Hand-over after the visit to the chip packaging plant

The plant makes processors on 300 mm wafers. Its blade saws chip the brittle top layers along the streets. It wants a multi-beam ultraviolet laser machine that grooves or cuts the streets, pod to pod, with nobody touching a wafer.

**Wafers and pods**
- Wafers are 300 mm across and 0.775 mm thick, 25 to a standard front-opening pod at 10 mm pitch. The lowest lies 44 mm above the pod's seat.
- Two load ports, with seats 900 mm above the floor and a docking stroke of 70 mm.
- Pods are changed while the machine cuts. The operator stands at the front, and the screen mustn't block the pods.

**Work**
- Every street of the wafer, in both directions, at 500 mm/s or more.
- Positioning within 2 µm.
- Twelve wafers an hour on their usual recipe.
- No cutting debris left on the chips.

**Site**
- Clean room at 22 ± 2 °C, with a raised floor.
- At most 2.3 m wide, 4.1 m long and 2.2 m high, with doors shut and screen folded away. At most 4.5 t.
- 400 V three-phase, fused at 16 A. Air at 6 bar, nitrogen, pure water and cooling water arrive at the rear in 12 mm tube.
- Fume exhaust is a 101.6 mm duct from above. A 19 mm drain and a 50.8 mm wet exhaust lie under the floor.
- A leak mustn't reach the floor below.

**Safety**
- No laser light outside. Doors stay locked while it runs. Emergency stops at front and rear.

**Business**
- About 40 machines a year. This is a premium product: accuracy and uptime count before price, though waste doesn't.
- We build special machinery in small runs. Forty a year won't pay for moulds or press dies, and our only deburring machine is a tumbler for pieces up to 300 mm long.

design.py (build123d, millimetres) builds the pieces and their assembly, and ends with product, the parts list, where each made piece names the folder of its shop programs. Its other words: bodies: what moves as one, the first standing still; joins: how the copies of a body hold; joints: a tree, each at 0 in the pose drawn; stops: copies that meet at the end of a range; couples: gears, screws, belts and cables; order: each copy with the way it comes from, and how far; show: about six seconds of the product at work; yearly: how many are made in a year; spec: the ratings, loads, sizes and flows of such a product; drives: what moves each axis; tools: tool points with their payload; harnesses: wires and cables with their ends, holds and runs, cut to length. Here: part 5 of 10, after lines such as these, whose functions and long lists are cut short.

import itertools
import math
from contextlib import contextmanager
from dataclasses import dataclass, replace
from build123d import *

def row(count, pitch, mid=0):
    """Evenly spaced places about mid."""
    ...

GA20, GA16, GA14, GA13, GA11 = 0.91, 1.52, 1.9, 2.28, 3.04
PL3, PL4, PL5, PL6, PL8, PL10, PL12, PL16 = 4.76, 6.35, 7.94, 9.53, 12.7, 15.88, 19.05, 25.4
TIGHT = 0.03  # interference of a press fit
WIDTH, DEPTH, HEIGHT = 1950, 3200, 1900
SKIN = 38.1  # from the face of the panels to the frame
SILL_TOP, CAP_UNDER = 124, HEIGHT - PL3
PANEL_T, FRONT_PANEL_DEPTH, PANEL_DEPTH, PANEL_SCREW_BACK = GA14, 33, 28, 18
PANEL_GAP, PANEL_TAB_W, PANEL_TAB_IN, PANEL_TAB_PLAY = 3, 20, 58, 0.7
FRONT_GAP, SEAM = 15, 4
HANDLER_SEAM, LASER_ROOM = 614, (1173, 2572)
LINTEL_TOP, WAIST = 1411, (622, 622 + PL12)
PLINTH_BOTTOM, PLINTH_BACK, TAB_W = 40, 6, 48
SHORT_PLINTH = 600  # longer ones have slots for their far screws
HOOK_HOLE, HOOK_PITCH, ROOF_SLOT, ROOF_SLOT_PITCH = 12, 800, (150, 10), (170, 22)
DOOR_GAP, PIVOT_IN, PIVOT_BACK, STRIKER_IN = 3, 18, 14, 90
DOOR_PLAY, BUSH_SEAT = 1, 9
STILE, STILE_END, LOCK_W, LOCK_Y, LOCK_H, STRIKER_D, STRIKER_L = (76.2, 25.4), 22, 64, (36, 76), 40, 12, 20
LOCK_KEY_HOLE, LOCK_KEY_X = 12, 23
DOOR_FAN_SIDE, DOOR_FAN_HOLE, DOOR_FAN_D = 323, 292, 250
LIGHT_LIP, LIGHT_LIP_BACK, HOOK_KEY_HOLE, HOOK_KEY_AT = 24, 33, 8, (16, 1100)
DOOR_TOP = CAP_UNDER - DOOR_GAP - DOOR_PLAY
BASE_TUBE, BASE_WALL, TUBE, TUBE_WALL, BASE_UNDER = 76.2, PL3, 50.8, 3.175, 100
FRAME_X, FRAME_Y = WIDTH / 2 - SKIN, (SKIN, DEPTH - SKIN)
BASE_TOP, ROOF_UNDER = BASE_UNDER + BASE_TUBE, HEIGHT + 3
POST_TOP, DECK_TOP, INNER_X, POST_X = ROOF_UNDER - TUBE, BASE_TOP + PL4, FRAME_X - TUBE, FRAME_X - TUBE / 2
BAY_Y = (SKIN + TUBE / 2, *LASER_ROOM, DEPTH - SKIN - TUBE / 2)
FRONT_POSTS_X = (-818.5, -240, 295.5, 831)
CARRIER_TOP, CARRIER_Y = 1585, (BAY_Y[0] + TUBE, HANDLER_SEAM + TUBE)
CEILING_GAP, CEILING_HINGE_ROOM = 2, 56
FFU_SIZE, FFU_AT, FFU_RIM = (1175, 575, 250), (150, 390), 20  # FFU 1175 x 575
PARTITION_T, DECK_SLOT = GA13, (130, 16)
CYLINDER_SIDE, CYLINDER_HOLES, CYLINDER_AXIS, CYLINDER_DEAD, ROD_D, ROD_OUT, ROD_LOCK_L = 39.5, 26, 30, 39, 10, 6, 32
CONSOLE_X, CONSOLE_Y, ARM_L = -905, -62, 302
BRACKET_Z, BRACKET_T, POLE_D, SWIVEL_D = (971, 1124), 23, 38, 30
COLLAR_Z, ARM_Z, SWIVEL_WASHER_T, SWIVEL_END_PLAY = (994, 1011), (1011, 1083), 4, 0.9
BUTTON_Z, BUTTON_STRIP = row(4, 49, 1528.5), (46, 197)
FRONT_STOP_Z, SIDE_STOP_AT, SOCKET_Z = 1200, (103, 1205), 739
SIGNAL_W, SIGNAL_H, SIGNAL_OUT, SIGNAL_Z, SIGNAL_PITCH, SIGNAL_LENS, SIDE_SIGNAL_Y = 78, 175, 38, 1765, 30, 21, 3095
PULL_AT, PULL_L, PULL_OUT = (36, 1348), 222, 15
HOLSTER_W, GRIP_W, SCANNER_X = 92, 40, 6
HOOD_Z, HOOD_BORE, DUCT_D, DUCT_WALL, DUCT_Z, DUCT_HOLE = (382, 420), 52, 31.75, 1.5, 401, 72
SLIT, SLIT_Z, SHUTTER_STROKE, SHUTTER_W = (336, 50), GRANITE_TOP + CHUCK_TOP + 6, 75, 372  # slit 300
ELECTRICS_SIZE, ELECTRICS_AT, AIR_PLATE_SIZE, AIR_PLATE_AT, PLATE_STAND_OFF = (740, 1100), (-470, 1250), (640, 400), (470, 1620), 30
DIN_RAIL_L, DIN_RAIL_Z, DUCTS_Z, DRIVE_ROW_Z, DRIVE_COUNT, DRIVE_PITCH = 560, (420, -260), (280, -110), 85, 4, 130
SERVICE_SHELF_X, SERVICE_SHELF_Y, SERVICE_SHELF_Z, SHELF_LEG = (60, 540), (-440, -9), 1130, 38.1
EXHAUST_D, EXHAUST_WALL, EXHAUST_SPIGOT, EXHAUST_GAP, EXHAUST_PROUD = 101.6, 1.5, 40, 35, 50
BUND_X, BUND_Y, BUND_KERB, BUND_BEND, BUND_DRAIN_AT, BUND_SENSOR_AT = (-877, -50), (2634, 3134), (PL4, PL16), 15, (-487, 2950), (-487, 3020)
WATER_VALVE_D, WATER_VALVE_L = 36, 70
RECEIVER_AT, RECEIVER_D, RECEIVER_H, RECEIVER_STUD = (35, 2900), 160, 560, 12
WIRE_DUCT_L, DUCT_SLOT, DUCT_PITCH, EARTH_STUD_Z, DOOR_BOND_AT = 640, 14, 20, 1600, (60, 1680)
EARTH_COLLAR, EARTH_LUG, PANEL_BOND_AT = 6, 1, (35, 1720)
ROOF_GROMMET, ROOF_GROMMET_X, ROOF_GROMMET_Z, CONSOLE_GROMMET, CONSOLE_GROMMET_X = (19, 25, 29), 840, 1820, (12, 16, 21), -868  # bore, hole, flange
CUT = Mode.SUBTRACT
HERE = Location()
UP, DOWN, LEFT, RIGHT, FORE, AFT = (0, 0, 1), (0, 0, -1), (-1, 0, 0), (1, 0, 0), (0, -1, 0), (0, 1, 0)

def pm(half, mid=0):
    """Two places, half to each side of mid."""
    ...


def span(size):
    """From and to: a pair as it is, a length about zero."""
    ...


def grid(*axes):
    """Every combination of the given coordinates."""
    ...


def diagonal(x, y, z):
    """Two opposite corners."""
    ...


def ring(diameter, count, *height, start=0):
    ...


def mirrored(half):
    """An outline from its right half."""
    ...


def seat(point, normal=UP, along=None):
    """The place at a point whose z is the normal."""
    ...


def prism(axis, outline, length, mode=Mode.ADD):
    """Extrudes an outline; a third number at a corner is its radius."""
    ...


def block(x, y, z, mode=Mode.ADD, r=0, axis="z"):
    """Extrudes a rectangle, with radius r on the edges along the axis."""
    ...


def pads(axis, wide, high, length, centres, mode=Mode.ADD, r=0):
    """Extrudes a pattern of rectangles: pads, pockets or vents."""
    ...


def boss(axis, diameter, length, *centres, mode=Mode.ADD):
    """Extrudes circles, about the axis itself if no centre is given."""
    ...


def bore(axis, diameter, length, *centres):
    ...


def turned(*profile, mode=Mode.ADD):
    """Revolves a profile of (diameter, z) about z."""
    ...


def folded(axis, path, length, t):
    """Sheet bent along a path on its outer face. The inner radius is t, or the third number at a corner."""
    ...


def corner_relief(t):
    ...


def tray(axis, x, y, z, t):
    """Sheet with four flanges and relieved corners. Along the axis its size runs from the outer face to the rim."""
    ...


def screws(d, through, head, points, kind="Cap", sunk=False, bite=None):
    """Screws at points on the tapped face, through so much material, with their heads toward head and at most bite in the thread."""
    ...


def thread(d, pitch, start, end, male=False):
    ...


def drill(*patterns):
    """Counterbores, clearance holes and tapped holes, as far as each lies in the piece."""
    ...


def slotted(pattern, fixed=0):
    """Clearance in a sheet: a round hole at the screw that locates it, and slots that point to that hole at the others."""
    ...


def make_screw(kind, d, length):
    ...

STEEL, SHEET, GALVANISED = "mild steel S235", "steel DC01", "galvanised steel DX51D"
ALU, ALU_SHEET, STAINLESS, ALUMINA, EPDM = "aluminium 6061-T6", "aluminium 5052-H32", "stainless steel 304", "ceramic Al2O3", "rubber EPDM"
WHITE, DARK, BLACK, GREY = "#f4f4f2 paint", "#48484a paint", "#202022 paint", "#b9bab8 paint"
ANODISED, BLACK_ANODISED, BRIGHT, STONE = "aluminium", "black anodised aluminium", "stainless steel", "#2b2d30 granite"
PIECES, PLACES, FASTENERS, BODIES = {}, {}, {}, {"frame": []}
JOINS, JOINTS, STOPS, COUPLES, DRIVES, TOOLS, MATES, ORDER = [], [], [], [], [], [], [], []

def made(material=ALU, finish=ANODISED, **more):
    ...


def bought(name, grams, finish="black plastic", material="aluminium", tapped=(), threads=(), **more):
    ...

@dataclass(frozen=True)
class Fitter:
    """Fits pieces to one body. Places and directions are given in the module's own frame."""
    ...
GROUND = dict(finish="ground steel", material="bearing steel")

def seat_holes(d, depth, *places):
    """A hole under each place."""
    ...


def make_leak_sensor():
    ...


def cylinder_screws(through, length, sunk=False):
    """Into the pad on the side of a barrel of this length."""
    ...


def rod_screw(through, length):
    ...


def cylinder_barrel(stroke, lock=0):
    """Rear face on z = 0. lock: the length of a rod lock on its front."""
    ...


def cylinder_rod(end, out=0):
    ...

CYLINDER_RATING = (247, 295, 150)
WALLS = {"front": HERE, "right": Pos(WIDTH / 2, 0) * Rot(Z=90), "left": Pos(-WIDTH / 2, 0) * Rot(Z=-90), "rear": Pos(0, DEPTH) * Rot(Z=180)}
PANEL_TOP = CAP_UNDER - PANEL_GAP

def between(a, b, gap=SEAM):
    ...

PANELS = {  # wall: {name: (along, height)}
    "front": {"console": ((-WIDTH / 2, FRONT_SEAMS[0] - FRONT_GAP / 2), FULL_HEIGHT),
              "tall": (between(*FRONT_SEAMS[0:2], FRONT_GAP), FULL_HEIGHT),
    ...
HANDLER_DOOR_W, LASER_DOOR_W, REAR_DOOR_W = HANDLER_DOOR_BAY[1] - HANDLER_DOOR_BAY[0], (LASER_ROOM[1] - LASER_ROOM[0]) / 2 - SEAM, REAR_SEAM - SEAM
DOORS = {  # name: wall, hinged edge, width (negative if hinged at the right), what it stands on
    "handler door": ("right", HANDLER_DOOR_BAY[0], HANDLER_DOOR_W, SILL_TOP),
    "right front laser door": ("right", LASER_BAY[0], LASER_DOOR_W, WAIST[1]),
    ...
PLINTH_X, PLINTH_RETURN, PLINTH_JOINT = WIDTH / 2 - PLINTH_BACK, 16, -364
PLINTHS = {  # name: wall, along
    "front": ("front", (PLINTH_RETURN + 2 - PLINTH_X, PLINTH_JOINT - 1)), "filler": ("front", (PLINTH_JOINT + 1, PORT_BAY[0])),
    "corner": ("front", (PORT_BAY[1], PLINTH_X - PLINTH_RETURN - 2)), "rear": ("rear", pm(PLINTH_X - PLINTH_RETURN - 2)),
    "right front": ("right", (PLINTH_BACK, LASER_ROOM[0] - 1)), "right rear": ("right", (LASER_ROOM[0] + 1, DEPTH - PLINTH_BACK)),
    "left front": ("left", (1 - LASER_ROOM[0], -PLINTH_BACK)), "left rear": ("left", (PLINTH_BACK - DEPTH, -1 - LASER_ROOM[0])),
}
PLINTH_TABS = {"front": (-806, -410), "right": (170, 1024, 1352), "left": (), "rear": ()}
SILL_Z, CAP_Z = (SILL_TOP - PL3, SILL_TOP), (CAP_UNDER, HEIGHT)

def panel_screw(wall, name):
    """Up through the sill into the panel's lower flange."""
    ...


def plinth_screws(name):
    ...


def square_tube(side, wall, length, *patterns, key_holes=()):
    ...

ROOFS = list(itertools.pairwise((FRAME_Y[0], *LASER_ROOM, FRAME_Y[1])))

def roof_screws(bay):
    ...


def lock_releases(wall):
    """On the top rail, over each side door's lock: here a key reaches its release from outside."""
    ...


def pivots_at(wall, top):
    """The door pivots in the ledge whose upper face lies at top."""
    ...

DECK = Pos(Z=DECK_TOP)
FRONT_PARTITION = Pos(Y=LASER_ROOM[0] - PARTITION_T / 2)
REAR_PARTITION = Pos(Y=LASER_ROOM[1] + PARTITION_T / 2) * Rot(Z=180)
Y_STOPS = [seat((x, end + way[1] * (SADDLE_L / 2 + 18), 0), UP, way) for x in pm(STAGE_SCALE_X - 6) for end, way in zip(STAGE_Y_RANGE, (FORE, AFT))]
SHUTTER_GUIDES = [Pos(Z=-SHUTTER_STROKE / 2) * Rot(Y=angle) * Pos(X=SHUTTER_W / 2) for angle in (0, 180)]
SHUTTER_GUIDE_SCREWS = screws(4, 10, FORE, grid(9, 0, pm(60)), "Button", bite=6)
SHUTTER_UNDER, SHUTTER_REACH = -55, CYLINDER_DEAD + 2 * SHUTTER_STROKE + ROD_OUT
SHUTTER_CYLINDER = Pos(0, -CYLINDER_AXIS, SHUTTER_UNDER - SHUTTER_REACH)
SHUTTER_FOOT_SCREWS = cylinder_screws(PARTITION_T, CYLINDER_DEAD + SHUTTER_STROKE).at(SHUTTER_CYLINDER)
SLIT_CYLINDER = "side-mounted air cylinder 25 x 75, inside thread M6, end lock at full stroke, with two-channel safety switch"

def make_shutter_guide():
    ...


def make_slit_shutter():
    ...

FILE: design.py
@bought(SLIT_CYLINDER, 400, ANODISED, tapped=[cylinder_screws(0, CYLINDER_DEAD + SHUTTER_STROKE)])
def make_slit_cylinder_barrel():
    return cylinder_barrel(SHUTTER_STROKE)


@bought(SLIT_CYLINDER, 64, tapped=[rod_screw(0, SHUTTER_REACH)], **GROUND)
def make_slit_cylinder_rod():
    return cylinder_rod(SHUTTER_REACH, SHUTTER_STROKE)


def fit_slit_shutter():
    m = Fitter(FRONT_PARTITION * Pos(Z=SLIT_Z))
    gate = m.joint("slit shutter", "slide", DOWN, (0, SHUTTER_STROKE))
    for place in SHUTTER_GUIDES:
        m.at(place).put(make_shutter_guide, FORE)
        m.at(place).screw(SHUTTER_GUIDE_SCREWS, lift=60)
    with m.group("slit shutter", [(0, 0, -170), (0, -150, 0), (1200, 0, 0)]):
        m.motor(gate, SHUTTER_CYLINDER, make_slit_cylinder_barrel, make_slit_cylinder_rod, UP, CYLINDER_RATING)
        gate.put(make_slit_shutter, UP, rod_screw(GA11, SHUTTER_REACH).at(SHUTTER_CYLINDER))
    m.screw(SHUTTER_FOOT_SCREWS, beyond=[(0, 80, 0), (0, 0, 1100)])
    MATES.append(["Front partition-1", "slit 300", m.point((0, PARTITION_T, 0)), m.way(AFT)])


# ======== Clean air ========

FFU = Pos(*FFU_AT, CARRIER_TOP + GA13)
FFU_SCREWS = screws(5, GA13, DOWN, diagonal(FFU_SIZE[0] / 2 - FFU_RIM / 2, 180, 0), "Button")  # they locate it; its weight presses its gasket


@made(SHEET, WHITE)
def make_handler_ceiling():
    """Parts the clean room from the fan's inlet side: it closes round the posts, and its tongues reach into panels and doors."""
    z, skin = (CARRIER_TOP, CARRIER_TOP + GA13), PANEL_T + CEILING_GAP

    def tongue(frame, along, depth=(skin, SKIN), mode=Mode.ADD):
        x, y, _ = zip(*(Fitter(frame).point((u, v, 0)) for u, v in zip(along, depth)))
        block(x, y, z, mode)

    with BuildPart() as p:
        block(pm(FRAME_X), (SKIN, LASER_ROOM[0] - PARTITION_T / 2), z)
        block(pm(WIDTH / 2 - skin), (HANDLER_SEAM + SEAM / 2 + skin, LASER_ROOM[0] - TUBE / 2 - 1), z)
        for name in ("tall", "upper left", "upper right"):
            tongue(HERE, between(*PANELS["front"][name][0], 2 * skin))
        for name in ("handler door", "spinner door"):
            frame = door_frame(name).frame
            tongue(frame, (CEILING_HINGE_ROOM, HANDLER_DOOR_W - skin - CEILING_GAP))
            tongue(frame * striker_seat(HANDLER_DOOR_W), pm(STILE[0] / 2 + 2 * CEILING_GAP), (0, skin + STILE[1]), CUT)
        pads("z", TUBE + 2, TUBE + 2, z, [*grid(pm(POST_X), (BAY_Y[0], HANDLER_SEAM, LASER_ROOM[0])), *grid(FRONT_POSTS_X, BAY_Y[0])], CUT)
        pads("z", FFU_SIZE[0] - 2 * FFU_RIM, FFU_SIZE[1] - 2 * FFU_RIM, z, [FFU_AT], CUT, r=5)
        slotted(FFU_SCREWS.at(FFU))
    return p.part


@bought("fan filter unit 1175 x 575 x 250, U15, 980 m3/h, 230 V 170 W", 29000, ANODISED, tapped=[FFU_SCREWS])
def make_fan_filter_unit():
    with BuildPart() as p:
        length, wide, high = FFU_SIZE
        block(length, wide, (0, high))
        block(length - 2 * FFU_RIM, wide - 2 * FFU_RIM, (0, 4), CUT)  # filter face
        turned((90, high), (266, high), (240, high - 30), (240, high - 90), (90, high - 90), mode=CUT)  # inlet
        drill(FFU_SCREWS)
    return p.part


def fit_clean_air():
    m = Fitter(FFU)
    m.put(make_fan_filter_unit, travel=330)
    m.screw(FFU_SCREWS, beyond=[(0, 0, -60), (WIDTH, 0, 0)])


# ======== Service bay: drawn as seen from the rear doors, with y into the plate ========

@dataclass(frozen=True)
class Appliance:
    """A bought box that stands on two foot strips, with its face toward the rear doors."""
    size: tuple
    place: Location

    @property
    def feet(self):
        return screws(6, 4, UP, diagonal(self.size[0] / 2 + 12, self.size[1] / 2 - 30, 0), bite=6)

    def case(self, louvres):
        wide, deep, high = self.size
        block(wide, deep, (4, high), r=8)
        pads("z", wide + 44, 36, (0, 4), grid(0, pm(deep / 2 - 30)), r=4)
        pads("y", wide - 60, 8, (-deep / 2, 3 - deep / 2), grid(0, row(louvres, 20, 30 + 10 * louvres)), CUT)
        block(wide / 3, (-deep / 2, 2 - deep / 2), (high - 50, high - 20), CUT)  # display
        drill(self.feet)


def facing_rear(x, y, z=DECK_TOP):
    return Pos(x, y, z) * Rot(Z=180)


CHILLER = Appliance((380, 480, 620), facing_rear(-270, 2884))
COLLECTOR = Appliance((330, 420, 800), facing_rear(-680, 2890))
TRANSFORMER = Appliance((360, 260, 380), facing_rear(640, 2960))
COMPUTER = Appliance((180, 420, 400), facing_rear(220, 2900))
LASER_SUPPLY = Appliance((400, 380, 135), facing_rear(-300, 2800, SERVICE_SHELF_Z))
ELECTRICS_ON_WALL, AIR_ON_WALL = (Pos(x, -PLATE_STAND_OFF, z) for x, z in (ELECTRICS_AT, AIR_PLATE_AT))
ELECTRICS_PLATE_SCREWS = screws(5, GA13, FORE, grid(pm(ELECTRICS_SIZE[0] / 2 + 16), PLATE_STAND_OFF, pm(500)), "Button")
AIR_PLATE_SCREWS = screws(5, GA13, FORE, grid(pm(AIR_PLATE_SIZE[0] / 2 + 16), PLATE_STAND_OFF, pm(110)), "Button")
SHELF_LEGS = grid(between(*SERVICE_SHELF_X, SHELF_LEG + 2 * GA11), SERVICE_SHELF_Y[1] - GA11 - SHELF_LEG / 2)
DIN_RAILS, WIRE_DUCTS = [Pos(60, 0, z) for z in DIN_RAIL_Z], [Pos(Z=z) for z in DUCTS_Z]
DIN_RAIL_SCREWS = screws(4, 1, FORE, grid(pm(DIN_RAIL_L / 2 - 15), 0, 0), "Button", bite=5)
DUCT_SLOTS = row(WIRE_DUCT_L // DUCT_PITCH, DUCT_PITCH)
SERVO_DRIVES = [Pos(x, 0, DRIVE_ROW_Z) for x in row(DRIVE_COUNT, DRIVE_PITCH)]
SERVO_DRIVE_SCREWS = screws(4, 4, FORE, grid(0, 0, pm(78)), "Button", bite=4)
MAIN_BREAKER, MAIN_BREAKER_SCREWS = Pos(-300, 0, DIN_RAIL_Z[0]), screws(4, 70, FORE, grid(0, 0, pm(45)), sunk=54, bite=4)
AIR_UNIT_SCREWS = screws(5, 4, FORE, grid(0, 0, pm(98)), "Button")
AIR_UNITS, NITROGEN_UNIT = [Pos(X=x) for x in (220, -90, 60)], seat((-250, 0, 0), FORE)
FUME_INLET = (-COLLECTOR.size[0] / 2 - 40, -70, 720)


def mounting_plate(wide, high):
    folded("z", mirrored([(wide / 2 + 28, PLATE_STAND_OFF - GA13), (wide / 2, PLATE_STAND_OFF - GA13), (wide / 2, 0)]), high, GA13)


@made(GALVANISED, "zinc steel")
def make_electrics_plate():
    with BuildPart() as p:
        mounting_plate(*ELECTRICS_SIZE)
        drill(ELECTRICS_PLATE_SCREWS, DIN_RAIL_SCREWS.at(*DIN_RAILS))
        drill(SERVO_DRIVE_SCREWS.at(*SERVO_DRIVES), MAIN_BREAKER_SCREWS.at(MAIN_BREAKER))
    return wired(make_electrics_plate, p.part)


@made(GALVANISED, "zinc steel")
def make_air_plate():
    with BuildPart() as p:
        mounting_plate(*AIR_PLATE_SIZE)
        seat_holes(22.3, GA13, NITROGEN_UNIT)
        drill(AIR_PLATE_SCREWS, AIR_UNIT_SCREWS.at(*AIR_UNITS))
    return wired(make_air_plate, p.part)


@made(SHEET, GREY)
def make_service_shelf():
    """Its flanges are welded to two legs, so that the deck carries it and not the partition."""
    with BuildPart() as p:
        tray("z", SERVICE_SHELF_X, SERVICE_SHELF_Y, (SERVICE_SHELF_Z, SERVICE_SHELF_Z - 90), GA11)
        drill(LASER_SUPPLY.feet.at(LASER_SUPPLY.place).within(REAR_PARTITION))
    return p.part


@made(STEEL, GREY)
def make_shelf_leg():
    return square_tube(SHELF_LEG, TUBE_WALL, round(SERVICE_SHELF_Z - 3 * GA11 - DECK_TOP))


@made(STEEL, GREY)
def make_bund_kerb():
    """Seal-welded to the deck round all the bay's water joints, it leads a leak to the sensor and the drain, and keeps it from transformer and computer."""
    t, high = BUND_KERB
    with BuildPart() as p:
        block(between(*BUND_X, -t), between(*BUND_Y, -t), (0, high), r=BUND_BEND + t / 2)
        block(between(*BUND_X, t), between(*BUND_Y, t), (0, high), CUT, r=BUND_BEND - t / 2)
    return p.part


@bought("water-cooled recirculating chiller 1.1 kW of cooling, 230 V 900 W, 4 l/min, with flow, level and temperature switches in series", 43000, "#dfe0dc paint", "steel")
def make_chiller():
    with BuildPart() as p:
        CHILLER.case(16)
    return wired(make_chiller, p.part)


@bought("fume and dust collector with HEPA filter, 4 m3/min, 230 V 750 W, with air flow and filter pressure switches in series", 42000, "#5a7390 paint", "steel")
def make_dust_collector():
    with BuildPart() as p:
        COLLECTOR.case(6)
        top, (x, y, z) = COLLECTOR.size[2], FUME_INLET
        boss("z", EXHAUST_D, (top, top + EXHAUST_SPIGOT))
        boss("x", DUCT_D, (x, x + 40), (y, z))
        bore("z", EXHAUST_D - 2 * EXHAUST_WALL, (top - 20, top + EXHAUST_SPIGOT))
        bore("x", DUCT_D - 2 * DUCT_WALL, (x, x + 60), (y, z))
    return wired(make_dust_collector, p.part)


@made(STAINLESS, WHITE)
def make_exhaust_stack():
    """Welded through the roof; the fab's duct is clamped to its upper end."""
    z = (COLLECTOR.size[2] + EXHAUST_SPIGOT + EXHAUST_GAP, round(ROOF_UNDER + GA14 + EXHAUST_PROUD - DECK_TOP))
    with BuildPart() as p:
        boss("z", EXHAUST_D, z)
        bore("z", EXHAUST_D - 2 * EXHAUST_WALL, z)
    return p.part


@bought("EPDM pipe coupling for tube 101.6, 95 long, with a worm-drive hose clip at each end", 330, "black rubber", "rubber", flexible=True)
def make_stack_sleeve():
    """Pushed up the stack, it frees the collector."""
    low = COLLECTOR.size[2] + EXHAUST_SPIGOT
    z = between(low, low + EXHAUST_GAP, -60)
    with BuildPart() as p:
        boss("z", EXHAUST_D + 10, z)
        for band in between(*z, 28):
            boss("z", EXHAUST_D + 12, pm(6, band))
        bore("z", EXHAUST_D - 0.6, z)  # as the clips draw it in
    return p.part


@bought("three-phase isolating transformer 400 V to 230 V, 6.3 kVA, enclosed", 62000, GREY, "steel")
def make_transformer():
    with BuildPart() as p:
        TRANSFORMER.case(10)
    return wired(make_transformer, p.part)


@bought("industrial computer with motion and vision cards and a powering HDBaseT sender card, 230 V 350 W", 12000, BLACK, "steel")
def make_computer():
    with BuildPart() as p:
        COMPUTER.case(8)
    return p.part


@bought("laser diode supply and controller, 230 V 800 W", 11000, "#c9ccd0 paint", "steel")
def make_laser_supply():
    with BuildPart() as p:
        LASER_SUPPLY.case(2)
    return wired(make_laser_supply, p.part)


@bought("top-hat rail 35 x 7.5, 560 long", 185, "zinc steel", "steel")
def make_din_rail():
    with BuildPart() as p:
        prism("x", [(-y, z) for z, y in mirrored([(13.5, 0), (13.5, 6.5), (17.5, 6.5), (17.5, 7.5), (12.5, 7.5), (12.5, 1)])], DIN_RAIL_L)
        drill(DIN_RAIL_SCREWS)
    return p.part


@bought("self-adhesive slotted wiring duct 40 x 60, 640 long", 300, "grey plastic", "PVC")
def make_wire_duct():
    with BuildPart() as p:
        block(WIRE_DUCT_L, (-60, 0), 40)
        block(WIRE_DUCT_L, (-60, -2), 36, CUT)
        pads("z", DUCT_SLOT, 54, 40, grid(DUCT_SLOTS, -33), CUT)
    return p.part


def rail_device(wide, high, deep, nose):
    """Its foot hooks behind the rail's lips."""
    with BuildPart() as p:
        block(wide, (20 - deep, -4), high)
        block(wide, (-deep - 4, 20 - deep), nose)
        block(wide, (-7.5, -6.4), 35.1, CUT)
        block(wide, (-7.5, 0), 33.8, CUT)
    return p.part


@bought("four circuit breakers 2-pole C10 400 V on a comb bar", 560, "light grey plastic", "PA6")
def make_branch_breaker():
    return rail_device(142, 85, 68, 45)


@bought("safety contactor, three poles, 25 A 400 V, mirror contact, coil 24 V", 254, "grey plastic", "PA6")
def make_contactor():
    return rail_device(45, 85, 97, 51)


@bought("configurable safety relay, 20 safe inputs, 8 safe outputs with delay and cross-fault test, lock and lamp outputs, 24 V 8 W", 350, "#d8b400 plastic", "PA6")
def make_safety_relay():
    return rail_device(45, 100, 115, 80)


@bought("switching supply for top-hat rail, 230 V to 24 V, two outputs limited to 20 A each", 1900, ANODISED)
def make_power_supply():
    return rail_device(110, 125, 128, 110)


@bought("bus coupler with 32 inputs, 32 outputs and rail bus, 24 V 8 W", 720, "#3d4750 plastic", "PC")
def make_input_output_module():
    return rail_device(199, 100, 75, 60)


@bought("rail bus drive for four steppers or small linear motors, 24 V 8 A", 280, "#2f5d46 plastic", "PC")
def make_stepper_drive():
    return rail_device(48, 100, 90, 70)


@bought("block of 20 rail terminals 2.5 mm2, 24 A 800 V", 160, "grey plastic", "PA6")
def make_terminal_block():
    return rail_device(104, 50, 44, 20)


@bought("block of rail terminals 4 mm2, eight with fuse 5 x 20 of 2 to 6.3 A, 24 V", 210, "grey plastic", "PA6")
def make_fuse_block():
    return make_terminal_block()


@bought("three-axis bus servo drive with quick stop, safe torque off and dynamic brake, 230 V, 2.8 A an axis", 2300, "#2c2e33 plastic")
def make_servo_drive():
    with BuildPart() as p:
        block(85, (-4, 0), 168)
        block(85, (-195, -4), 144)
        pads("y", 60, 3, (-195, -192), grid(0, row(8, 8, -30)), CUT)  # vents
        drill(SERVO_DRIVE_SCREWS)
    return wired(make_servo_drive, p.part)


@bought("moulded-case breaker 3-pole 10 A for transformer inrush, frame 63", 656, "#2c2e33 plastic", "PA6")
def make_main_breaker():
    with BuildPart() as p:
        block(76, (-70, 0), 130)
        block(14, (-88, -70), 20)
        drill(MAIN_BREAKER_SCREWS)
    return p.part


def air_unit_foot(wide):
    block(wide, (-4, 0), 210, r=4, axis="y")
    drill(AIR_UNIT_SCREWS)


@bought("air filter and regulator G3/8 with gauge, lockable shut-off, check valve and pressure switch 24 V", 1100, ANODISED)
def make_air_regulator():
    with BuildPart() as p:
        air_unit_foot(50)
        block(120, (-66, -4), (0, 55), r=5)
        boss("z", 46, (-80, 0), *grid(pm(30), -38))
        boss("z", 36, (55, 85), (30, -38))
        boss("y", 42, (-84, -66), (30, 28))
    return wired(make_air_regulator, p.part)


@bought("panel-mounted nitrogen regulator M22 with gauge and three throttled outlets, 30 l/min", 620, BRIGHT, "stainless steel",
        threads=[thread(22, 1, (0, 0, 0), (0, 0, -14), True)])
def make_nitrogen_regulator():
    with BuildPart() as p:
        block(70, 60, (0, 44), r=5)
        boss("z", 22, (-14, 0))
        boss("z", 26, (44, 72), (-18, 0))  # knob
        boss("z", 30, (44, 58), (16, 0))  # gauge
    return wired(make_nitrogen_regulator, p.part)


@bought("valve island, 12 valves 5/2 behind a two-channel safety exhaust valve, 4 normally open ahead of it, bus node, 24 V 16 W", 1900, "#4b6f9a plastic")
def make_valve_island():
    with BuildPart() as p:
        air_unit_foot(100)
        block(100, (-34, -4), 172)
        pads("y", 84, 9.5, (-66, -34), grid(0, row(16, 10.5)))
    return wired(make_valve_island, p.part)


@bought("manifold of five normally-on vacuum ejectors with check valves and switches, 100 l/min, 24 V 6 W", 900, "light grey plastic")
def make_vacuum_ejectors():
    with BuildPart() as p:
        air_unit_foot(110)
        block(110, (-26, -4), 130)
        pads("y", 100, 20, (-86, -26), grid(0, row(5, 24)))
    return wired(make_vacuum_ejectors, p.part)


@bought("air receiver 10 l, 10 bar, with drain cock, on stud M12 with locking patch", 5200, BRIGHT, "stainless steel",
        threads=[thread(RECEIVER_STUD, 1.75, (0, 0, 0), (0, 0, -12), True)])
def make_air_receiver():
    """When the supply fails, it keeps vacuum and air bearings up for 8 s, while the drives brake."""
    d, high = RECEIVER_D, RECEIVER_H
    with BuildPart() as p:
        turned((0, -12), (RECEIVER_STUD, -12), (RECEIVER_STUD, 0), (d - 30, 0), (d - 30, 15), (d, 30), (d, high), (0, high))
        fillet(p.edges().sort_by(Axis.Z)[-1], 40)
    return wired(make_air_receiver, p.part)


@bought("earth weld stud M6 x 16 with collar", 8, BRIGHT, "stainless steel", threads=[thread(6, 1, (0, 0, EARTH_COLLAR), (0, 0, EARTH_COLLAR + 16), True)])
def make_earth_stud():
    with BuildPart() as p:
        turned((0, 0), (14, 0), (14, EARTH_COLLAR), (6, EARTH_COLLAR), (6, EARTH_COLLAR + 16), (0, EARTH_COLLAR + 16))
    return p.part


@bought("serrated flange nut M6", 3.5, "zinc steel", "steel", threads=[thread(6, 1, (0, 0, 0), (0, 0, 6))])
def make_earth_nut():
    with BuildPart() as p:
        boss("z", 14, (0, 1.2))
        prism("z", ring(11.5, 6), (1.2, 6))
        bore("z", 6, (0, 6))
    return p.part


RAIL_DEVICES = (  # on each rail: piece, width, count
    ((make_branch_breaker, 144, 1), (make_contactor, 46, 2), (make_safety_relay, 46, 1), (make_power_supply, 114, 1), (make_terminal_block, 106, 1)),
    ((make_input_output_module, 200, 1), (make_stepper_drive, 49, 2), (make_fuse_block, 110, 1), (make_terminal_block, 110, 1)),
)


def fit_services():
    wall = Fitter(REAR_PARTITION)
    m = wall.at(ELECTRICS_ON_WALL)
    with m.group("electrics", FORE, 650):
        plate = m.put(make_electrics_plate)
        for place, devices in zip(DIN_RAILS, RAIL_DEVICES):
            rail, x = m.at(place).put(make_din_rail, FORE, DIN_RAIL_SCREWS), 30 - DIN_RAIL_L / 2
            for make, wide, count in devices:
                for _ in range(count):
                    m.at(place).put(make, FORE, at=Pos(X=x + wide / 2), snap=rail)
                    x += wide
        for place in WIRE_DUCTS:
            m.at(place).put(make_wire_duct, FORE, glue=plate)
        m.at(MAIN_BREAKER).put(make_main_breaker, FORE, MAIN_BREAKER_SCREWS)
        for place in SERVO_DRIVES:
            m.at(place).put(make_servo_drive, FORE, SERVO_DRIVE_SCREWS)
    m.screw(ELECTRICS_PLATE_SCREWS)
    Fitter(HERE).put(make_earth_stud, LEFT, at=seat((INNER_X, BAY_Y[-1], EARTH_STUD_Z), LEFT), weld="Post-8")
    door_frame("electrics door").put(make_earth_stud, DOWN, at=seat((PIVOT_IN, BAY_Y[0], POST_TOP), DOWN), weld="Top cross rail-4")
    m = wall.at(AIR_ON_WALL)
    with m.group("air plate", FORE):
        m.put(make_air_plate)
        m.at(NITROGEN_UNIT).put(make_nitrogen_regulator)
        m.at(NITROGEN_UNIT).put(make_panel_nut, DOWN, at=Pos(Z=-GA13))
    m.screw(AIR_PLATE_SCREWS)
    for place, make in zip(AIR_UNITS, (make_air_regulator, make_valve_island, make_vacuum_ejectors)):
        m.at(place).put(make, FORE)
        m.at(place).screw(AIR_UNIT_SCREWS, lift=80)
    for unit, make in ((LASER_SUPPLY, make_laser_supply), (COLLECTOR, make_dust_collector), (CHILLER, make_chiller), (TRANSFORMER, make_transformer),
                       (COMPUTER, make_computer)):
        Fitter(unit.place).put(make, [(0, 0, BUND_KERB[1] + 3), (0, 600, 0)])
        Fitter(unit.place).screw_each(unit.feet, lift=BUND_KERB[1] + 3)
    Fitter(DECK * Pos(*RECEIVER_AT)).put(make_air_receiver)
    Fitter(DECK * Pos(*BUND_SENSOR_AT)).put(make_leak_sensor, glue="Service deck-1")
    Fitter(COLLECTOR.place).put(make_stack_sleeve, clamp="Dust collector-1")


# ======== Panels, doors, roofs and plinths ========
# A panel is drawn about the middle of its width, a door from its hinged edge.

SIGNAL_SCREWS = screws(4, PANEL_T, AFT, grid(0, 0, pm(65)), "Button", bite=9)
HOLSTER_SCREWS, HOLSTER_PILOT = screws(4, PANEL_T, AFT, grid(pm(25, SCANNER_X), 0, 850), "Button", bite=8.2), 3.4
STRIKER_SEAT = seat((0, PANEL_T + STILE[1], POST_TOP - LOCK_H / 2), AFT)
SERVICE_KEY_AT = (LOCK_KEY_X, STRIKER_SEAT.position.Z)
DOOR_SWITCH_SCREWS = screws(4, LOCK_H, DOWN, grid(pm(22), SKIN + TUBE / 2, POST_TOP), sunk=11, bite=6)
PULL_SCREWS = screws(4, PANEL_T, AFT, grid(0, 0, pm(62)), "Button", bite=6.2)
PULL_SEAT = Pos(PULL_AT[0] - LASER_DOOR_W, 0, PULL_AT[1])
DOOR_FAN_SEAT = Pos(REAR_DOOR_W / 2, 0, 780)
DOOR_FAN_SCREWS = screws(4, PANEL_T, AFT, grid(pm(153), 0, pm(153)), "Button", bite=9)
SUPPLY_Z, MAIN_SWITCH_Z, MAINS_GLAND_Z = row(5, 70, 415), 1500, 300


def panel_seat(wall, name):
    return Pos(X=sum(PANELS[wall][name][0]) / 2)


def panel(wall, name):
    (start, end), (bottom, top) = PANELS[wall][name]
    depth, back = FRONT_PANEL_DEPTH if wall == "front" else PANEL_DEPTH, SKIN - PANEL_TAB_PLAY
    tray("y", end - start, (0, depth), (bottom, top), PANEL_T)
    for x in span(end - start - 2 * PANEL_TAB_IN):
        folded("x", [(depth - PANEL_T, top - PANEL_T), (back, top - PANEL_T), (back, top + PANEL_GAP + PL3)], pm(PANEL_TAB_W / 2, x), PANEL_T)
    drill(panel_screw(wall, name).within(panel_seat(wall, name)))


def hooked(wall, name):
    """A panel's way out: its foot swings clear of the sill, and its tabs drop out of their notches."""
    m, (bottom, top) = Fitter(WALLS[wall]), PANELS[wall][name][1]
    pivot = m.point((0, SKIN - PANEL_TAB_PLAY - PANEL_T / 2, top + PANEL_GAP + PL3 / 2))
    return {"turn": {"at": pivot, "axis": m.way(LEFT), "angle": round(math.degrees(SKIN / (top - bottom)), 1)}, "path": [[0, 0, -12], m.way((0, -90, 0))]}


CONTROLS = panel_seat("front", "console").inverse() * Pos(X=CONSOLE_X)
SIDE_SIGNAL = panel_seat("right", "service").inverse() * Pos(SIDE_SIGNAL_Y, 0, SIGNAL_Z)
FRONT_SIGNAL = CONTROLS * Pos(4, 0, SIGNAL_Z)
CONSOLE_OUTLET = CONTROLS * seat((CONSOLE_GROMMET_X - CONSOLE_X, 0, sum(ARM_Z) / 2), FORE)

@made(SHEET, WHITE)
def make_console_strip():
    with BuildPart() as p:
        panel("front", "console")
        bore("y", 22.3, (0, PANEL_T), *grid(CONTROLS.position.X, (*BUTTON_Z, FRONT_STOP_Z, SOCKET_Z)))
        bore("y", 12, (0, PANEL_T), (FRONT_SIGNAL.position.X, SIGNAL_Z))
        seat_holes(CONSOLE_GROMMET[1], PANEL_T, CONSOLE_OUTLET)
        drill(SIGNAL_SCREWS.at(FRONT_SIGNAL), HOLSTER_SCREWS.at(CONTROLS), BRACKET_SCREWS.at(*(CONTROLS * Pos(Z=z) for z in BRACKET_Z)))
    return p.part


@made(SHEET, WHITE)
def make_tall_panel():
    with BuildPart() as p:
        panel("front", "tall")
    return p.part


@made(SHEET, WHITE)
def make_upper_panel():
    with BuildPart() as p:
        panel("front", "upper left")
    return p.part


@made(SHEET, WHITE)
def make_corner_strip():
    with BuildPart() as p:
        panel("front", "corner")
    return p.part


@made(SHEET, WHITE)
def make_handler_panel():
    with BuildPart() as p:
        panel("right", "handler")
    return p.part


@made(SHEET, DARK)
def make_lower_panel():
    with BuildPart() as p:
        panel("right", "lower")
    return p.part


@made(SHEET, DARK)
def make_laser_room_panel():
    """Spans from post to post, so that no open seam lets light out."""
    with BuildPart() as p:
        panel("left", "laser")
        bore("z", HOOK_HOLE, (PANEL_TOP - PANEL_T, PANEL_TOP), *grid(span(HOOK_PITCH), PIVOT_BACK + 1))  # for lifting hooks
    return p.part


@made(SHEET, WHITE)
def make_right_service_panel():
    with BuildPart() as p:
        panel("right", "service")
        bore("y", 12, (0, PANEL_T), (SIDE_SIGNAL.position.X, SIGNAL_Z))
        drill(SIGNAL_SCREWS.at(SIDE_SIGNAL))
    return p.part


@made(SHEET, WHITE)
def make_left_service_panel():
    with BuildPart() as p:
        panel("left", "service")
    return p.part


@made(SHEET, WHITE)
def make_mains_panel():
    with BuildPart() as p:
        panel("rear", "mains")
        bore("y", 22.3, (0, PANEL_T), *grid(0, (MAIN_SWITCH_Z, FRONT_STOP_Z, MAINS_GLAND_Z)))
    return p.part


@made(SHEET, WHITE)
def make_supply_panel():
    with BuildPart() as p:
        panel("rear", "supply")
        bore("y", 22.3, (0, PANEL_T), *grid(0, SUPPLY_Z))
    return p.part


@made(STEEL, WHITE)
def make_union_bar():
    """Welded behind the supply panel; the unions screw into it."""
    with BuildPart() as p:
        block(44, (PANEL_T, PANEL_T + PL3), (SUPPLY_Z[0] - 30, SUPPLY_Z[-1] + 30), r=3, axis="y")
        bore("y", 22, (PANEL_T, PANEL_T + PL3), *grid(0, SUPPLY_Z))
    return p.part


def striker_seat(width):
    return Pos(X=width - math.copysign(STRIKER_IN, width))


def door(name):
    wall, _, width, bottom = DOORS[name]
    height = (bottom + DOOR_GAP, DOOR_TOP)
    tray("y", (0, width), (0, PANEL_DEPTH), height, PANEL_T)
    bore("z", BUSH_SEAT, height, (math.copysign(PIVOT_IN, width), PIVOT_BACK))
    if wall == "rear":
        bore("y", LOCK_KEY_HOLE, (0, PANEL_T), (striker_seat(width).position.X + LOCK_KEY_X, SERVICE_KEY_AT[1]))


@made(SHEET, WHITE)
def make_handler_door():
    with BuildPart() as p:
        door("handler door")
        bore("x", HOOK_KEY_HOLE, (HANDLER_DOOR_W - PANEL_T, HANDLER_DOOR_W), HOOK_KEY_AT)  # a flat hook key pulls it open through the seam
    return p.part


@made(SHEET, DARK)
def make_laser_door_with_stop():
    """Its lip lies behind the other door, so that no light leaves by the seam; that door opens first."""
    with BuildPart() as p:
        door("right front laser door")
        flange = LASER_DOOR_W - PANEL_T
        folded("z", [(flange, PANEL_DEPTH - PANEL_T), (flange, LIGHT_LIP_BACK), (LASER_DOOR_W + LIGHT_LIP, LIGHT_LIP_BACK)],
               between(WAIST[1] + DOOR_GAP, DOOR_TOP, 2 * corner_relief(PANEL_T)), PANEL_T)
        bore("y", 22.3, (0, PANEL_T), SIDE_STOP_AT)
    return p.part


@made(SHEET, DARK)
def make_laser_door_with_pull():
    with BuildPart() as p:
        door("right rear laser door")
        drill(PULL_SCREWS.at(PULL_SEAT))
    return p.part


@made(SHEET, WHITE)
def make_electrics_door():
    with BuildPart() as p:
        door("electrics door")
        pads("y", DOOR_FAN_HOLE, DOOR_FAN_HOLE, (0, PANEL_T), [(REAR_DOOR_W / 2, DOOR_FAN_SEAT.position.Z)], CUT)
        pads("y", 100, 6, (0, PANEL_T), grid(row(3, 120, REAR_DOOR_W / 2), row(8, 16, 1650)), CUT)
        drill(DOOR_FAN_SCREWS.at(DOOR_FAN_SEAT))
    return p.part


REAR_PULL_SEAT = Pos(PULL_AT[0] - REAR_DOOR_W, 0, 1100)


@made(SHEET, WHITE)
def make_chiller_door():
    with BuildPart() as p:
        door("chiller door")
        pads("y", 160, 8, (0, PANEL_T), grid(row(3, 172, -REAR_DOOR_W / 2), row(16, 28, 520)), CUT)
        drill(PULL_SCREWS.at(REAR_PULL_SEAT))
    return p.part


@bought("flanged bronze bush 6 x 9, flange 16 x 3, self-lubricating", 6, "bronze", "bronze")
def make_pivot_bush():
    with BuildPart() as p:
        turned((6.1, 0), (16, 0), (16, DOOR_GAP), (BUSH_SEAT + TIGHT, DOOR_GAP), (BUSH_SEAT + TIGHT, 10), (6.1, 10))
    return p.part


@bought("low-head pivot screw M8, class 10.9, with pin end 6 x 12 and locking patch", 6, "zinc steel", "steel",
        threads=[thread(8, 1.25, (0, 0, -0.3), (0, 0, -PL3), True)])
def make_pivot_screw():
    with BuildPart() as p:
        turned((0, -PL3 - 1.5), (13, -PL3 - 1.5), (13, -PL3), (8, -PL3), (8, -0.3), (6, -0.3), (6, 11), (4, 12), (0, 12))
        prism("z", ring(4.6, 6), (-PL3 - 1.5, -2.5), CUT)
    return p.part


def stile(bottom):
    """A closed section, stitched into a door beside its free edge, so that the door can't be twisted open past its lock"""
    (wide, deep), z = STILE, (bottom + STILE_END, DOOR_TOP - STILE_END)
    with BuildPart() as p:
        block(wide, (PANEL_T, PANEL_T + deep), z, r=2 * TUBE_WALL)
        block(wide - 2 * TUBE_WALL, between(PANEL_T, PANEL_T + deep, 2 * TUBE_WALL), z, CUT, r=TUBE_WALL)
        seat_holes(6, TUBE_WALL, STRIKER_SEAT)
        if bottom == SILL_TOP:  # the key's way in a rear door
            bore("y", LOCK_KEY_HOLE, (PANEL_T, PANEL_T + deep), SERVICE_KEY_AT)
    return p.part


@made(STEEL, WHITE)
def make_door_stile():
    return stile(SILL_TOP)


@made(STEEL, DARK)
def make_laser_door_stile():
    return stile(WAIST[1])


@bought("coded locking pin for a guard lock, on stud M6 with locking patch", 60, BRIGHT, "stainless steel", threads=[thread(6, 1, (0, 0, 0), (0, 0, -8), True)])
def make_door_striker():
    face = LOCK_Y[0] - STRIKER_SEAT.position.Y
    with BuildPart() as p:
        turned((0, -8), (6, -8), (6, 0), (28, 0), (28, face), (STRIKER_D, face), (STRIKER_D, face + 6), (8, face + 6), (8, face + 12), (STRIKER_D, face + 12),
               (STRIKER_D, face + 15), (6, face + STRIKER_L), (0, face + STRIKER_L))
        pads("z", 4, 28, (0, face), grid(pm(14), 0), CUT)  # spanner flats
    return p.part


@bought("spring-locked guard lock, power to release, with key releases in its face and its back, two channels, 24 V 6 W, 1300 N", 420, "#d8b400 plastic")
def make_door_switch():
    """Its bolt falls into the pin's groove. Without power a triangular key frees it, which opens both channels:
    through the face of a rear door, and through roof and top rail over a side door."""
    with BuildPart() as p:
        block(LOCK_W, LOCK_Y, (POST_TOP - LOCK_H, POST_TOP), r=3)
        bore("y", STRIKER_D + 5, (LOCK_Y[0], LOCK_Y[0] + STRIKER_L + 2), (0, STRIKER_SEAT.position.Z))
        drill(DOOR_SWITCH_SCREWS)
        with BuildSketch(Plane(Pos(0, SKIN + TUBE / 2, POST_TOP)), Plane(seat((LOCK_KEY_X, LOCK_Y[0], SERVICE_KEY_AT[1]), FORE))):
            Circle((LOCK_KEY_HOLE - 1) / 2)
            RegularPolygon(3.5, 3, mode=CUT)
        extrude(amount=-8, mode=CUT)
    return wired(make_door_switch, p.part)


@made(finish=BLACK)
def make_door_pull():
    """A slim bow with a finger groove."""
    with BuildPart() as p:
        with BuildSketch(Plane.YZ):
            with BuildLine():
                ThreePointArc((-3, -PULL_L / 2), (-PULL_OUT, 0), (-3, PULL_L / 2))
                Polyline((-3, PULL_L / 2), (0, PULL_L / 2), (0, -PULL_L / 2), (-3, -PULL_L / 2))
            make_face()
        extrude(amount=10, both=True)
        block((0, 20), (-8, 0), 100, CUT, r=6, axis="y")
        drill(PULL_SCREWS)
    return p.part


@bought("screw-on filter fan 323 square, 550 m3/h, 230 V 70 W", 3600, "light grey plastic", "ABS", [DOOR_FAN_SCREWS])
def make_door_fan():
    with BuildPart() as p:
        block(DOOR_FAN_SIDE, (-14, 0), DOOR_FAN_SIDE, r=8, axis="y")
        pads("y", 270, 10, (-14, -6), grid(0, row(13, 21)), CUT)
        block(DOOR_FAN_HOLE - 1, (0, 30), DOOR_FAN_HOLE - 1)
        boss("y", DOOR_FAN_D, (30, 120))
        drill(DOOR_FAN_SCREWS)
    return p.part


def roof(bay):
    block(pm(FRAME_X - 6), between(*bay, 12 if FRAME_Y[0] in bay or FRAME_Y[1] in bay else -8), (0, GA14))
    drill(roof_screws(bay).within(Pos(Z=ROOF_UNDER)))
    bore("z", LOCK_KEY_HOLE, (0, GA14), *(tuple(place.position)[:2] for wall in ("left", "right") for place in lock_releases(wall)))


@made(SHEET, WHITE)
def make_handler_roof():
    with BuildPart() as p:
        roof(ROOFS[0])
        x, y = FFU_AT
        pads("z", *ROOF_SLOT, (0, GA14), grid(row(5, ROOF_SLOT_PITCH[0], x), row(18, ROOF_SLOT_PITCH[1], y)), CUT)  # the fan's inlet
    return p.part


@made(SHEET, WHITE)
def make_laser_roof():
    with BuildPart() as p:
        roof(ROOFS[1])
    return p.part


@made(SHEET, WHITE)
def make_service_roof():
    with BuildPart() as p:
        roof(ROOFS[2])
        bore("z", EXHAUST_D + 0.3, (0, GA14), tuple(COLLECTOR.place.position)[:2])
        x, y, _ = CHILLER.place.position
        pads("z", *ROOF_SLOT, (0, GA14), grid(row(3, ROOF_SLOT_PITCH[0], x), row(20, ROOF_SLOT_PITCH[1], y)), CUT)  # the bay's warm air
    return p.part


def plinth(name, corner=None):
    """An angle under the sill; at the end named by corner (0 or 1) its face is folded round the cabinet's corner.
    A long one is located by its screw at that corner, or else by the middle one."""
    wall, along = PLINTHS[name]
    top, flange = SILL_Z[0], list(along)
    with BuildPart() as p:
        if corner is not None:
            flange[corner] += SKIN * (-1 if corner else 1)
            folded("z", [(flange[corner], PLINTH_BACK), (along[corner], PLINTH_BACK), (along[corner], PLINTH_BACK + PLINTH_RETURN)],
                   (PLINTH_BOTTOM, top - 5), GA16)
        folded("x", [(PLINTH_BACK, PLINTH_BOTTOM), (PLINTH_BACK, top), (SKIN - 3, top)], tuple(flange), GA16)
        for x in PLINTH_TABS[wall]:
            block(pm(TAB_W / 2 + 1, x), (0, SKIN), (top - PL4 - 0.5, top), CUT)
        for point in pivots_at(wall, SILL_TOP):
            block(pm(8, point[0]), (0, 23), (top - 3.5, top), CUT)
        if along[1] - along[0] > SHORT_PLINTH:
            slotted(plinth_screws(name), 1 if corner is None else -corner)
        else:
            drill(plinth_screws(name))
        drill(*(replace(panel_screw(wall, other), sink=3) for other in PANELS[wall]))
    return p.part


@made(SHEET, DARK)
def make_front_plinth():
    return plinth("front")


@made(SHEET, DARK)
def make_filler_plinth():
    return plinth("filler")


@made(SHEET, DARK)
def make_corner_plinth():
    return plinth("corner")


@made(SHEET, DARK)
def make_rear_plinth():
    return plinth("rear")


@made(SHEET, DARK)
def make_right_front_plinth():
    return plinth("right front", 0)


@made(SHEET, DARK)
def make_right_rear_plinth():
    return plinth("right rear", 1)


@made(SHEET, DARK)
def make_left_front_plinth():
    return plinth("left front", 1)


@made(SHEET, DARK)
def make_left_rear_plinth():
    return plinth("left rear", 0)


# ---- Controls in holes of 22.3: the panel's face is z = 0, and a nut holds each from behind

BARREL = [thread(22, 1, (0, 0, 0), (0, 0, -14), True)]
STOP_BUTTON = "emergency stop button 22 mm, 40 mm head, twist release, 2 NC, short body, with guard collar"
SIGNAL_LAMP = "wall-mounted signal lamp, three tiers, 24 V 4 W"


def barrel():
    turned((0, 0), (22, 0), (22, -14), (19, -14), (19, -24), (0, -24))


@bought("panel nut M22 x 1", 6, threads=[thread(22, 1, (0, 0, 0), (0, 0, -5))])
def make_panel_nut():
    with BuildPart() as p:
        prism("z", ring(31, 6), (-5, 0))
        bore("z", 22, (-5, 0))
    return p.part


@bought(STOP_BUTTON, 70, "#d9c832 plastic", "PA6", threads=BARREL)
def make_stop_button_body():
    with BuildPart() as p:
        barrel()
        turned((0, 0), (86, 0), (86, 2), (62, 3), (56, 32), (48, 32), (48, 12), (0, 12))
        block(70, 34, (18, 32), CUT)  # finger room
    return p.part


@bought(STOP_BUTTON, 14, "#b5121b plastic", "PA6")
def make_stop_button_head():
    with BuildPart() as p:
        turned((0, 12), (28, 12), (28, 28), (39, 34), (39, 54), (0, 54))
        fillet(p.edges().sort_by(Axis.Z)[-1], 4)
    return p.part


def lit_button():
    with BuildPart() as p:
        turned((0, 0), (30, 0), (30, 6), (25, 8), (25, 13), (0, 13))
        fillet(p.edges().sort_by(Axis.Z)[-1], 4)
        barrel()
    return p.part


@bought("one-piece lit push button 22 mm, short body 24 deep, side terminals, red, 1 NC, 24 V", 30, "#e8484f plastic", "PC", threads=BARREL)
def make_off_button():
    return lit_button()


@bought("one-piece lit push button 22 mm, short body 24 deep, side terminals, yellow, 1 NO, 24 V", 30, "#ece657 plastic", "PC", threads=BARREL)
def make_reset_button():
    return lit_button()


@bought("one-piece key switch 22 mm, short body 24 deep, side terminals, two positions, 24 V, with key", 55, "chrome", "zinc", threads=BARREL)
def make_key_switch():
    with BuildPart() as p:
        turned((0, 0), (30, 0), (30, 8), (22, 12), (20, 20), (0, 20))
        block(2.5, 22, (18, 48), r=8, axis="x")
        barrel()
    return p.part


@bought("USB panel socket 22 mm with square cap and side lead", 20, material="PA6", threads=BARREL)
def make_scanner_socket():
    with BuildPart() as p:
        block(28, 30, (0, 4), r=2)
        barrel()
    return p.part


@bought("main switch, 3-pole 32 A 400 V, lockable, single-hole mounting", 190, "#c0281e plastic", "PA6", threads=BARREL)
def make_main_switch():
    with BuildPart() as p:
        block(66, 66, (0, 6), r=6)
        boss("z", 52, (6, 14))
        block(14, 58, (14, 30), r=5)
        barrel()
    return p.part


@bought("cable gland M22 for cable 10 to 14", 35, "nickel", "brass", threads=BARREL)
def make_mains_gland():
    with BuildPart() as p:
        prism("z", ring(31, 6), (0, 16))
        turned((0, 16), (26, 16), (20, 24), (0, 24))
        barrel()
        bore("z", 13, 48)
    return p.part


@bought("bulkhead push-in union M22 for tube 12", 45, BRIGHT, "stainless steel", threads=BARREL)
def make_supply_union():
    with BuildPart() as p:
        prism("z", ring(29, 6), (0, 8))
        boss("z", 20, (8, 20))
        barrel()
        bore("z", 12, (2, 20))  # to the tube's stop
        bore("z", 8, 48)
    return p.part


@bought("coaxial solenoid valve DN 8 on a bulkhead nose M22, normally closed, tight both ways, push-in 12, 24 V 6 W", 380, BRIGHT, "stainless steel",
        threads=[thread(22, 1, (0, 0, 0), (0, 0, -PANEL_T - PL3), True)])
def make_water_valve():
    """Shuts its line at a leak or without power. It reaches over the kerb, so that its outlet lies in the bund."""
    back = -PANEL_T - PL3
    with BuildPart() as p:
        turned((12, 20), (20, 20), (20, 0), (22, 0), (22, back), (WATER_VALVE_D - 6, back), (WATER_VALVE_D - 6, back - 12), (WATER_VALVE_D, back - 12),
               (WATER_VALVE_D, back + 10 - WATER_VALVE_L), (20, back + 10 - WATER_VALVE_L), (20, back - WATER_VALVE_L), (8, back - WATER_VALVE_L), (8, 2), (12, 2))
        pads("z", 3, WATER_VALVE_D, (back - 12, back), grid(span(WATER_VALVE_D - 6), 0), CUT)  # spanner flats
    return wired(make_water_valve, p.part)


def signal_section(z, mode=Mode.ADD):
    prism("z", mirrored([(SIGNAL_W / 2, -10), (SIGNAL_W / 2, -SIGNAL_OUT, SIGNAL_OUT - 11)]), z, mode)


@bought(SIGNAL_LAMP, 230, "#dcdcde plastic", "ABS", [SIGNAL_SCREWS])
def make_signal_lamp_body():
    with BuildPart() as p:
        signal_section(SIGNAL_H)
        block(SIGNAL_W, (-10, 0), SIGNAL_H)
        fillet([e for e in p.edges() if abs(e.center().Z) > SIGNAL_H / 2 - 1 and e.center().Y < -1], 5)
        for z in row(3, SIGNAL_PITCH):
            signal_section(pm(SIGNAL_LENS / 2, z), CUT)
        drill(SIGNAL_SCREWS)
    return p.part


@bought(SIGNAL_LAMP, 15, "#e01824 plastic", "PC")
def make_red_tier():
    with BuildPart() as p:
        signal_section(SIGNAL_LENS)
    return p.part


@bought(SIGNAL_LAMP, 15, "#f2e422 plastic", "PC")
def make_yellow_tier():
    return make_red_tier()


@bought(SIGNAL_LAMP, 15, "#1cc422 plastic", "PC")
def make_green_tier():
    return make_red_tier()


@made(ALU_SHEET, BLACK)
def make_button_plate():
    with BuildPart() as p:
        block(BUTTON_STRIP[0], (-GA14, 0), pm(BUTTON_STRIP[1] / 2, sum(BUTTON_Z) / 4), r=3, axis="y")
        bore("y", 22.3, (-GA14, 0), *grid(0, BUTTON_Z))
    return p.part


SCANNER_HEAD = [(-12, 822), (-12, 884), (-42, 888), (-70, 862), (-42, 822)]


@made("ABS", "#242426 plastic")
def make_scanner_holster():
    """The scanner's head drops into the pocket, and its grip hangs through the slot."""
    with BuildPart() as p:
        prism("x", [(0, 804), (0, 891), (-43, 897, 6), (-80, 863, 5), (-42, 808, 6)], pm(HOLSTER_W / 2, SCANNER_X))
        prism("x", [(-11.7, 822), (-11.7, 900), (-70.3, 900), (-70.3, 862), (-42.3, 822)], pm(HOLSTER_W / 2 - 5, SCANNER_X), CUT)
        block(pm(GRIP_W / 2 + 0.5, SCANNER_X), (-85, -28), (800, 900), CUT)
        block(pm(HOLSTER_W / 2 - 5, SCANNER_X), (-85, -60), (869, 900), CUT)  # a land on the front lip
        seat_holes(HOLSTER_PILOT, HOLSTER_SCREWS.length + 1, *HOLSTER_SCREWS.places)
    return p.part


@bought("self-tapping screw for plastics 4 x 10, pan head", 1.3, BRIGHT, "stainless steel",
        threads=[thread(4, -1.5, (0, 0, 0), (0, 0, -HOLSTER_SCREWS.length), True)])
def make_holster_screw():
    return make_screw("Button", HOLSTER_SCREWS.d, HOLSTER_SCREWS.length)


@bought("hand-held code scanner, USB 5 V", 160, "#242426 plastic", "ABS")
def make_hand_scanner():
    with BuildPart() as p:
        prism("x", [(*corner, 4) for corner in SCANNER_HEAD], pm(HOLSTER_W / 2 - 5.3, SCANNER_X))
        prism("x", [(-30, 826), (-58, 838), (-131, 764, 8), (-96, 714, 6), (-78, 728, 6), (-96, 748, 6), (-30, 815)], pm(GRIP_W / 2, SCANNER_X))
        with Locations(seat((SCANNER_X, -118, 753), (0, -1, -1))):
            Cone(7, 3.5, 48, align=(Align.CENTER, Align.CENTER, Align.MIN))  # strain relief
    return p.part


def fit_control(m, make, x, z, under=0):
    front = m.at(seat((x, -under, z), FORE))
    front.unit(make, UP, *[(front, make_stop_button_head)] * (make is make_stop_button_body), travel=30)
    front.put(make_panel_nut, DOWN, at=Pos(Z=-under - PANEL_T), travel=26)


def fit_signal_lamp(m):
    tiers = zip(row(3, SIGNAL_PITCH), (make_green_tier, make_yellow_tier, make_red_tier))
    m.unit(make_signal_lamp_body, FORE, *((m.at(Pos(Z=z)), make) for z, make in tiers))
    m.screw(SIGNAL_SCREWS)


def fit_earth_nut(number, body, lugs=1):
    """Onto the stud's lugs, through the opening of the chiller door."""
    m = Fitter(PLACES["Earth stud"][number - 1], body)
    m.put(make_earth_nut, [m.way((0, 0, 100)), (-WIDTH / 2, 0, 0), (0, 200, 0)], at=Pos(Z=EARTH_COLLAR + lugs * EARTH_LUG))


def door_frame(name):
    wall, edge, _, _ = DOORS[name]
    return Fitter(WALLS[wall] * Pos(X=edge))
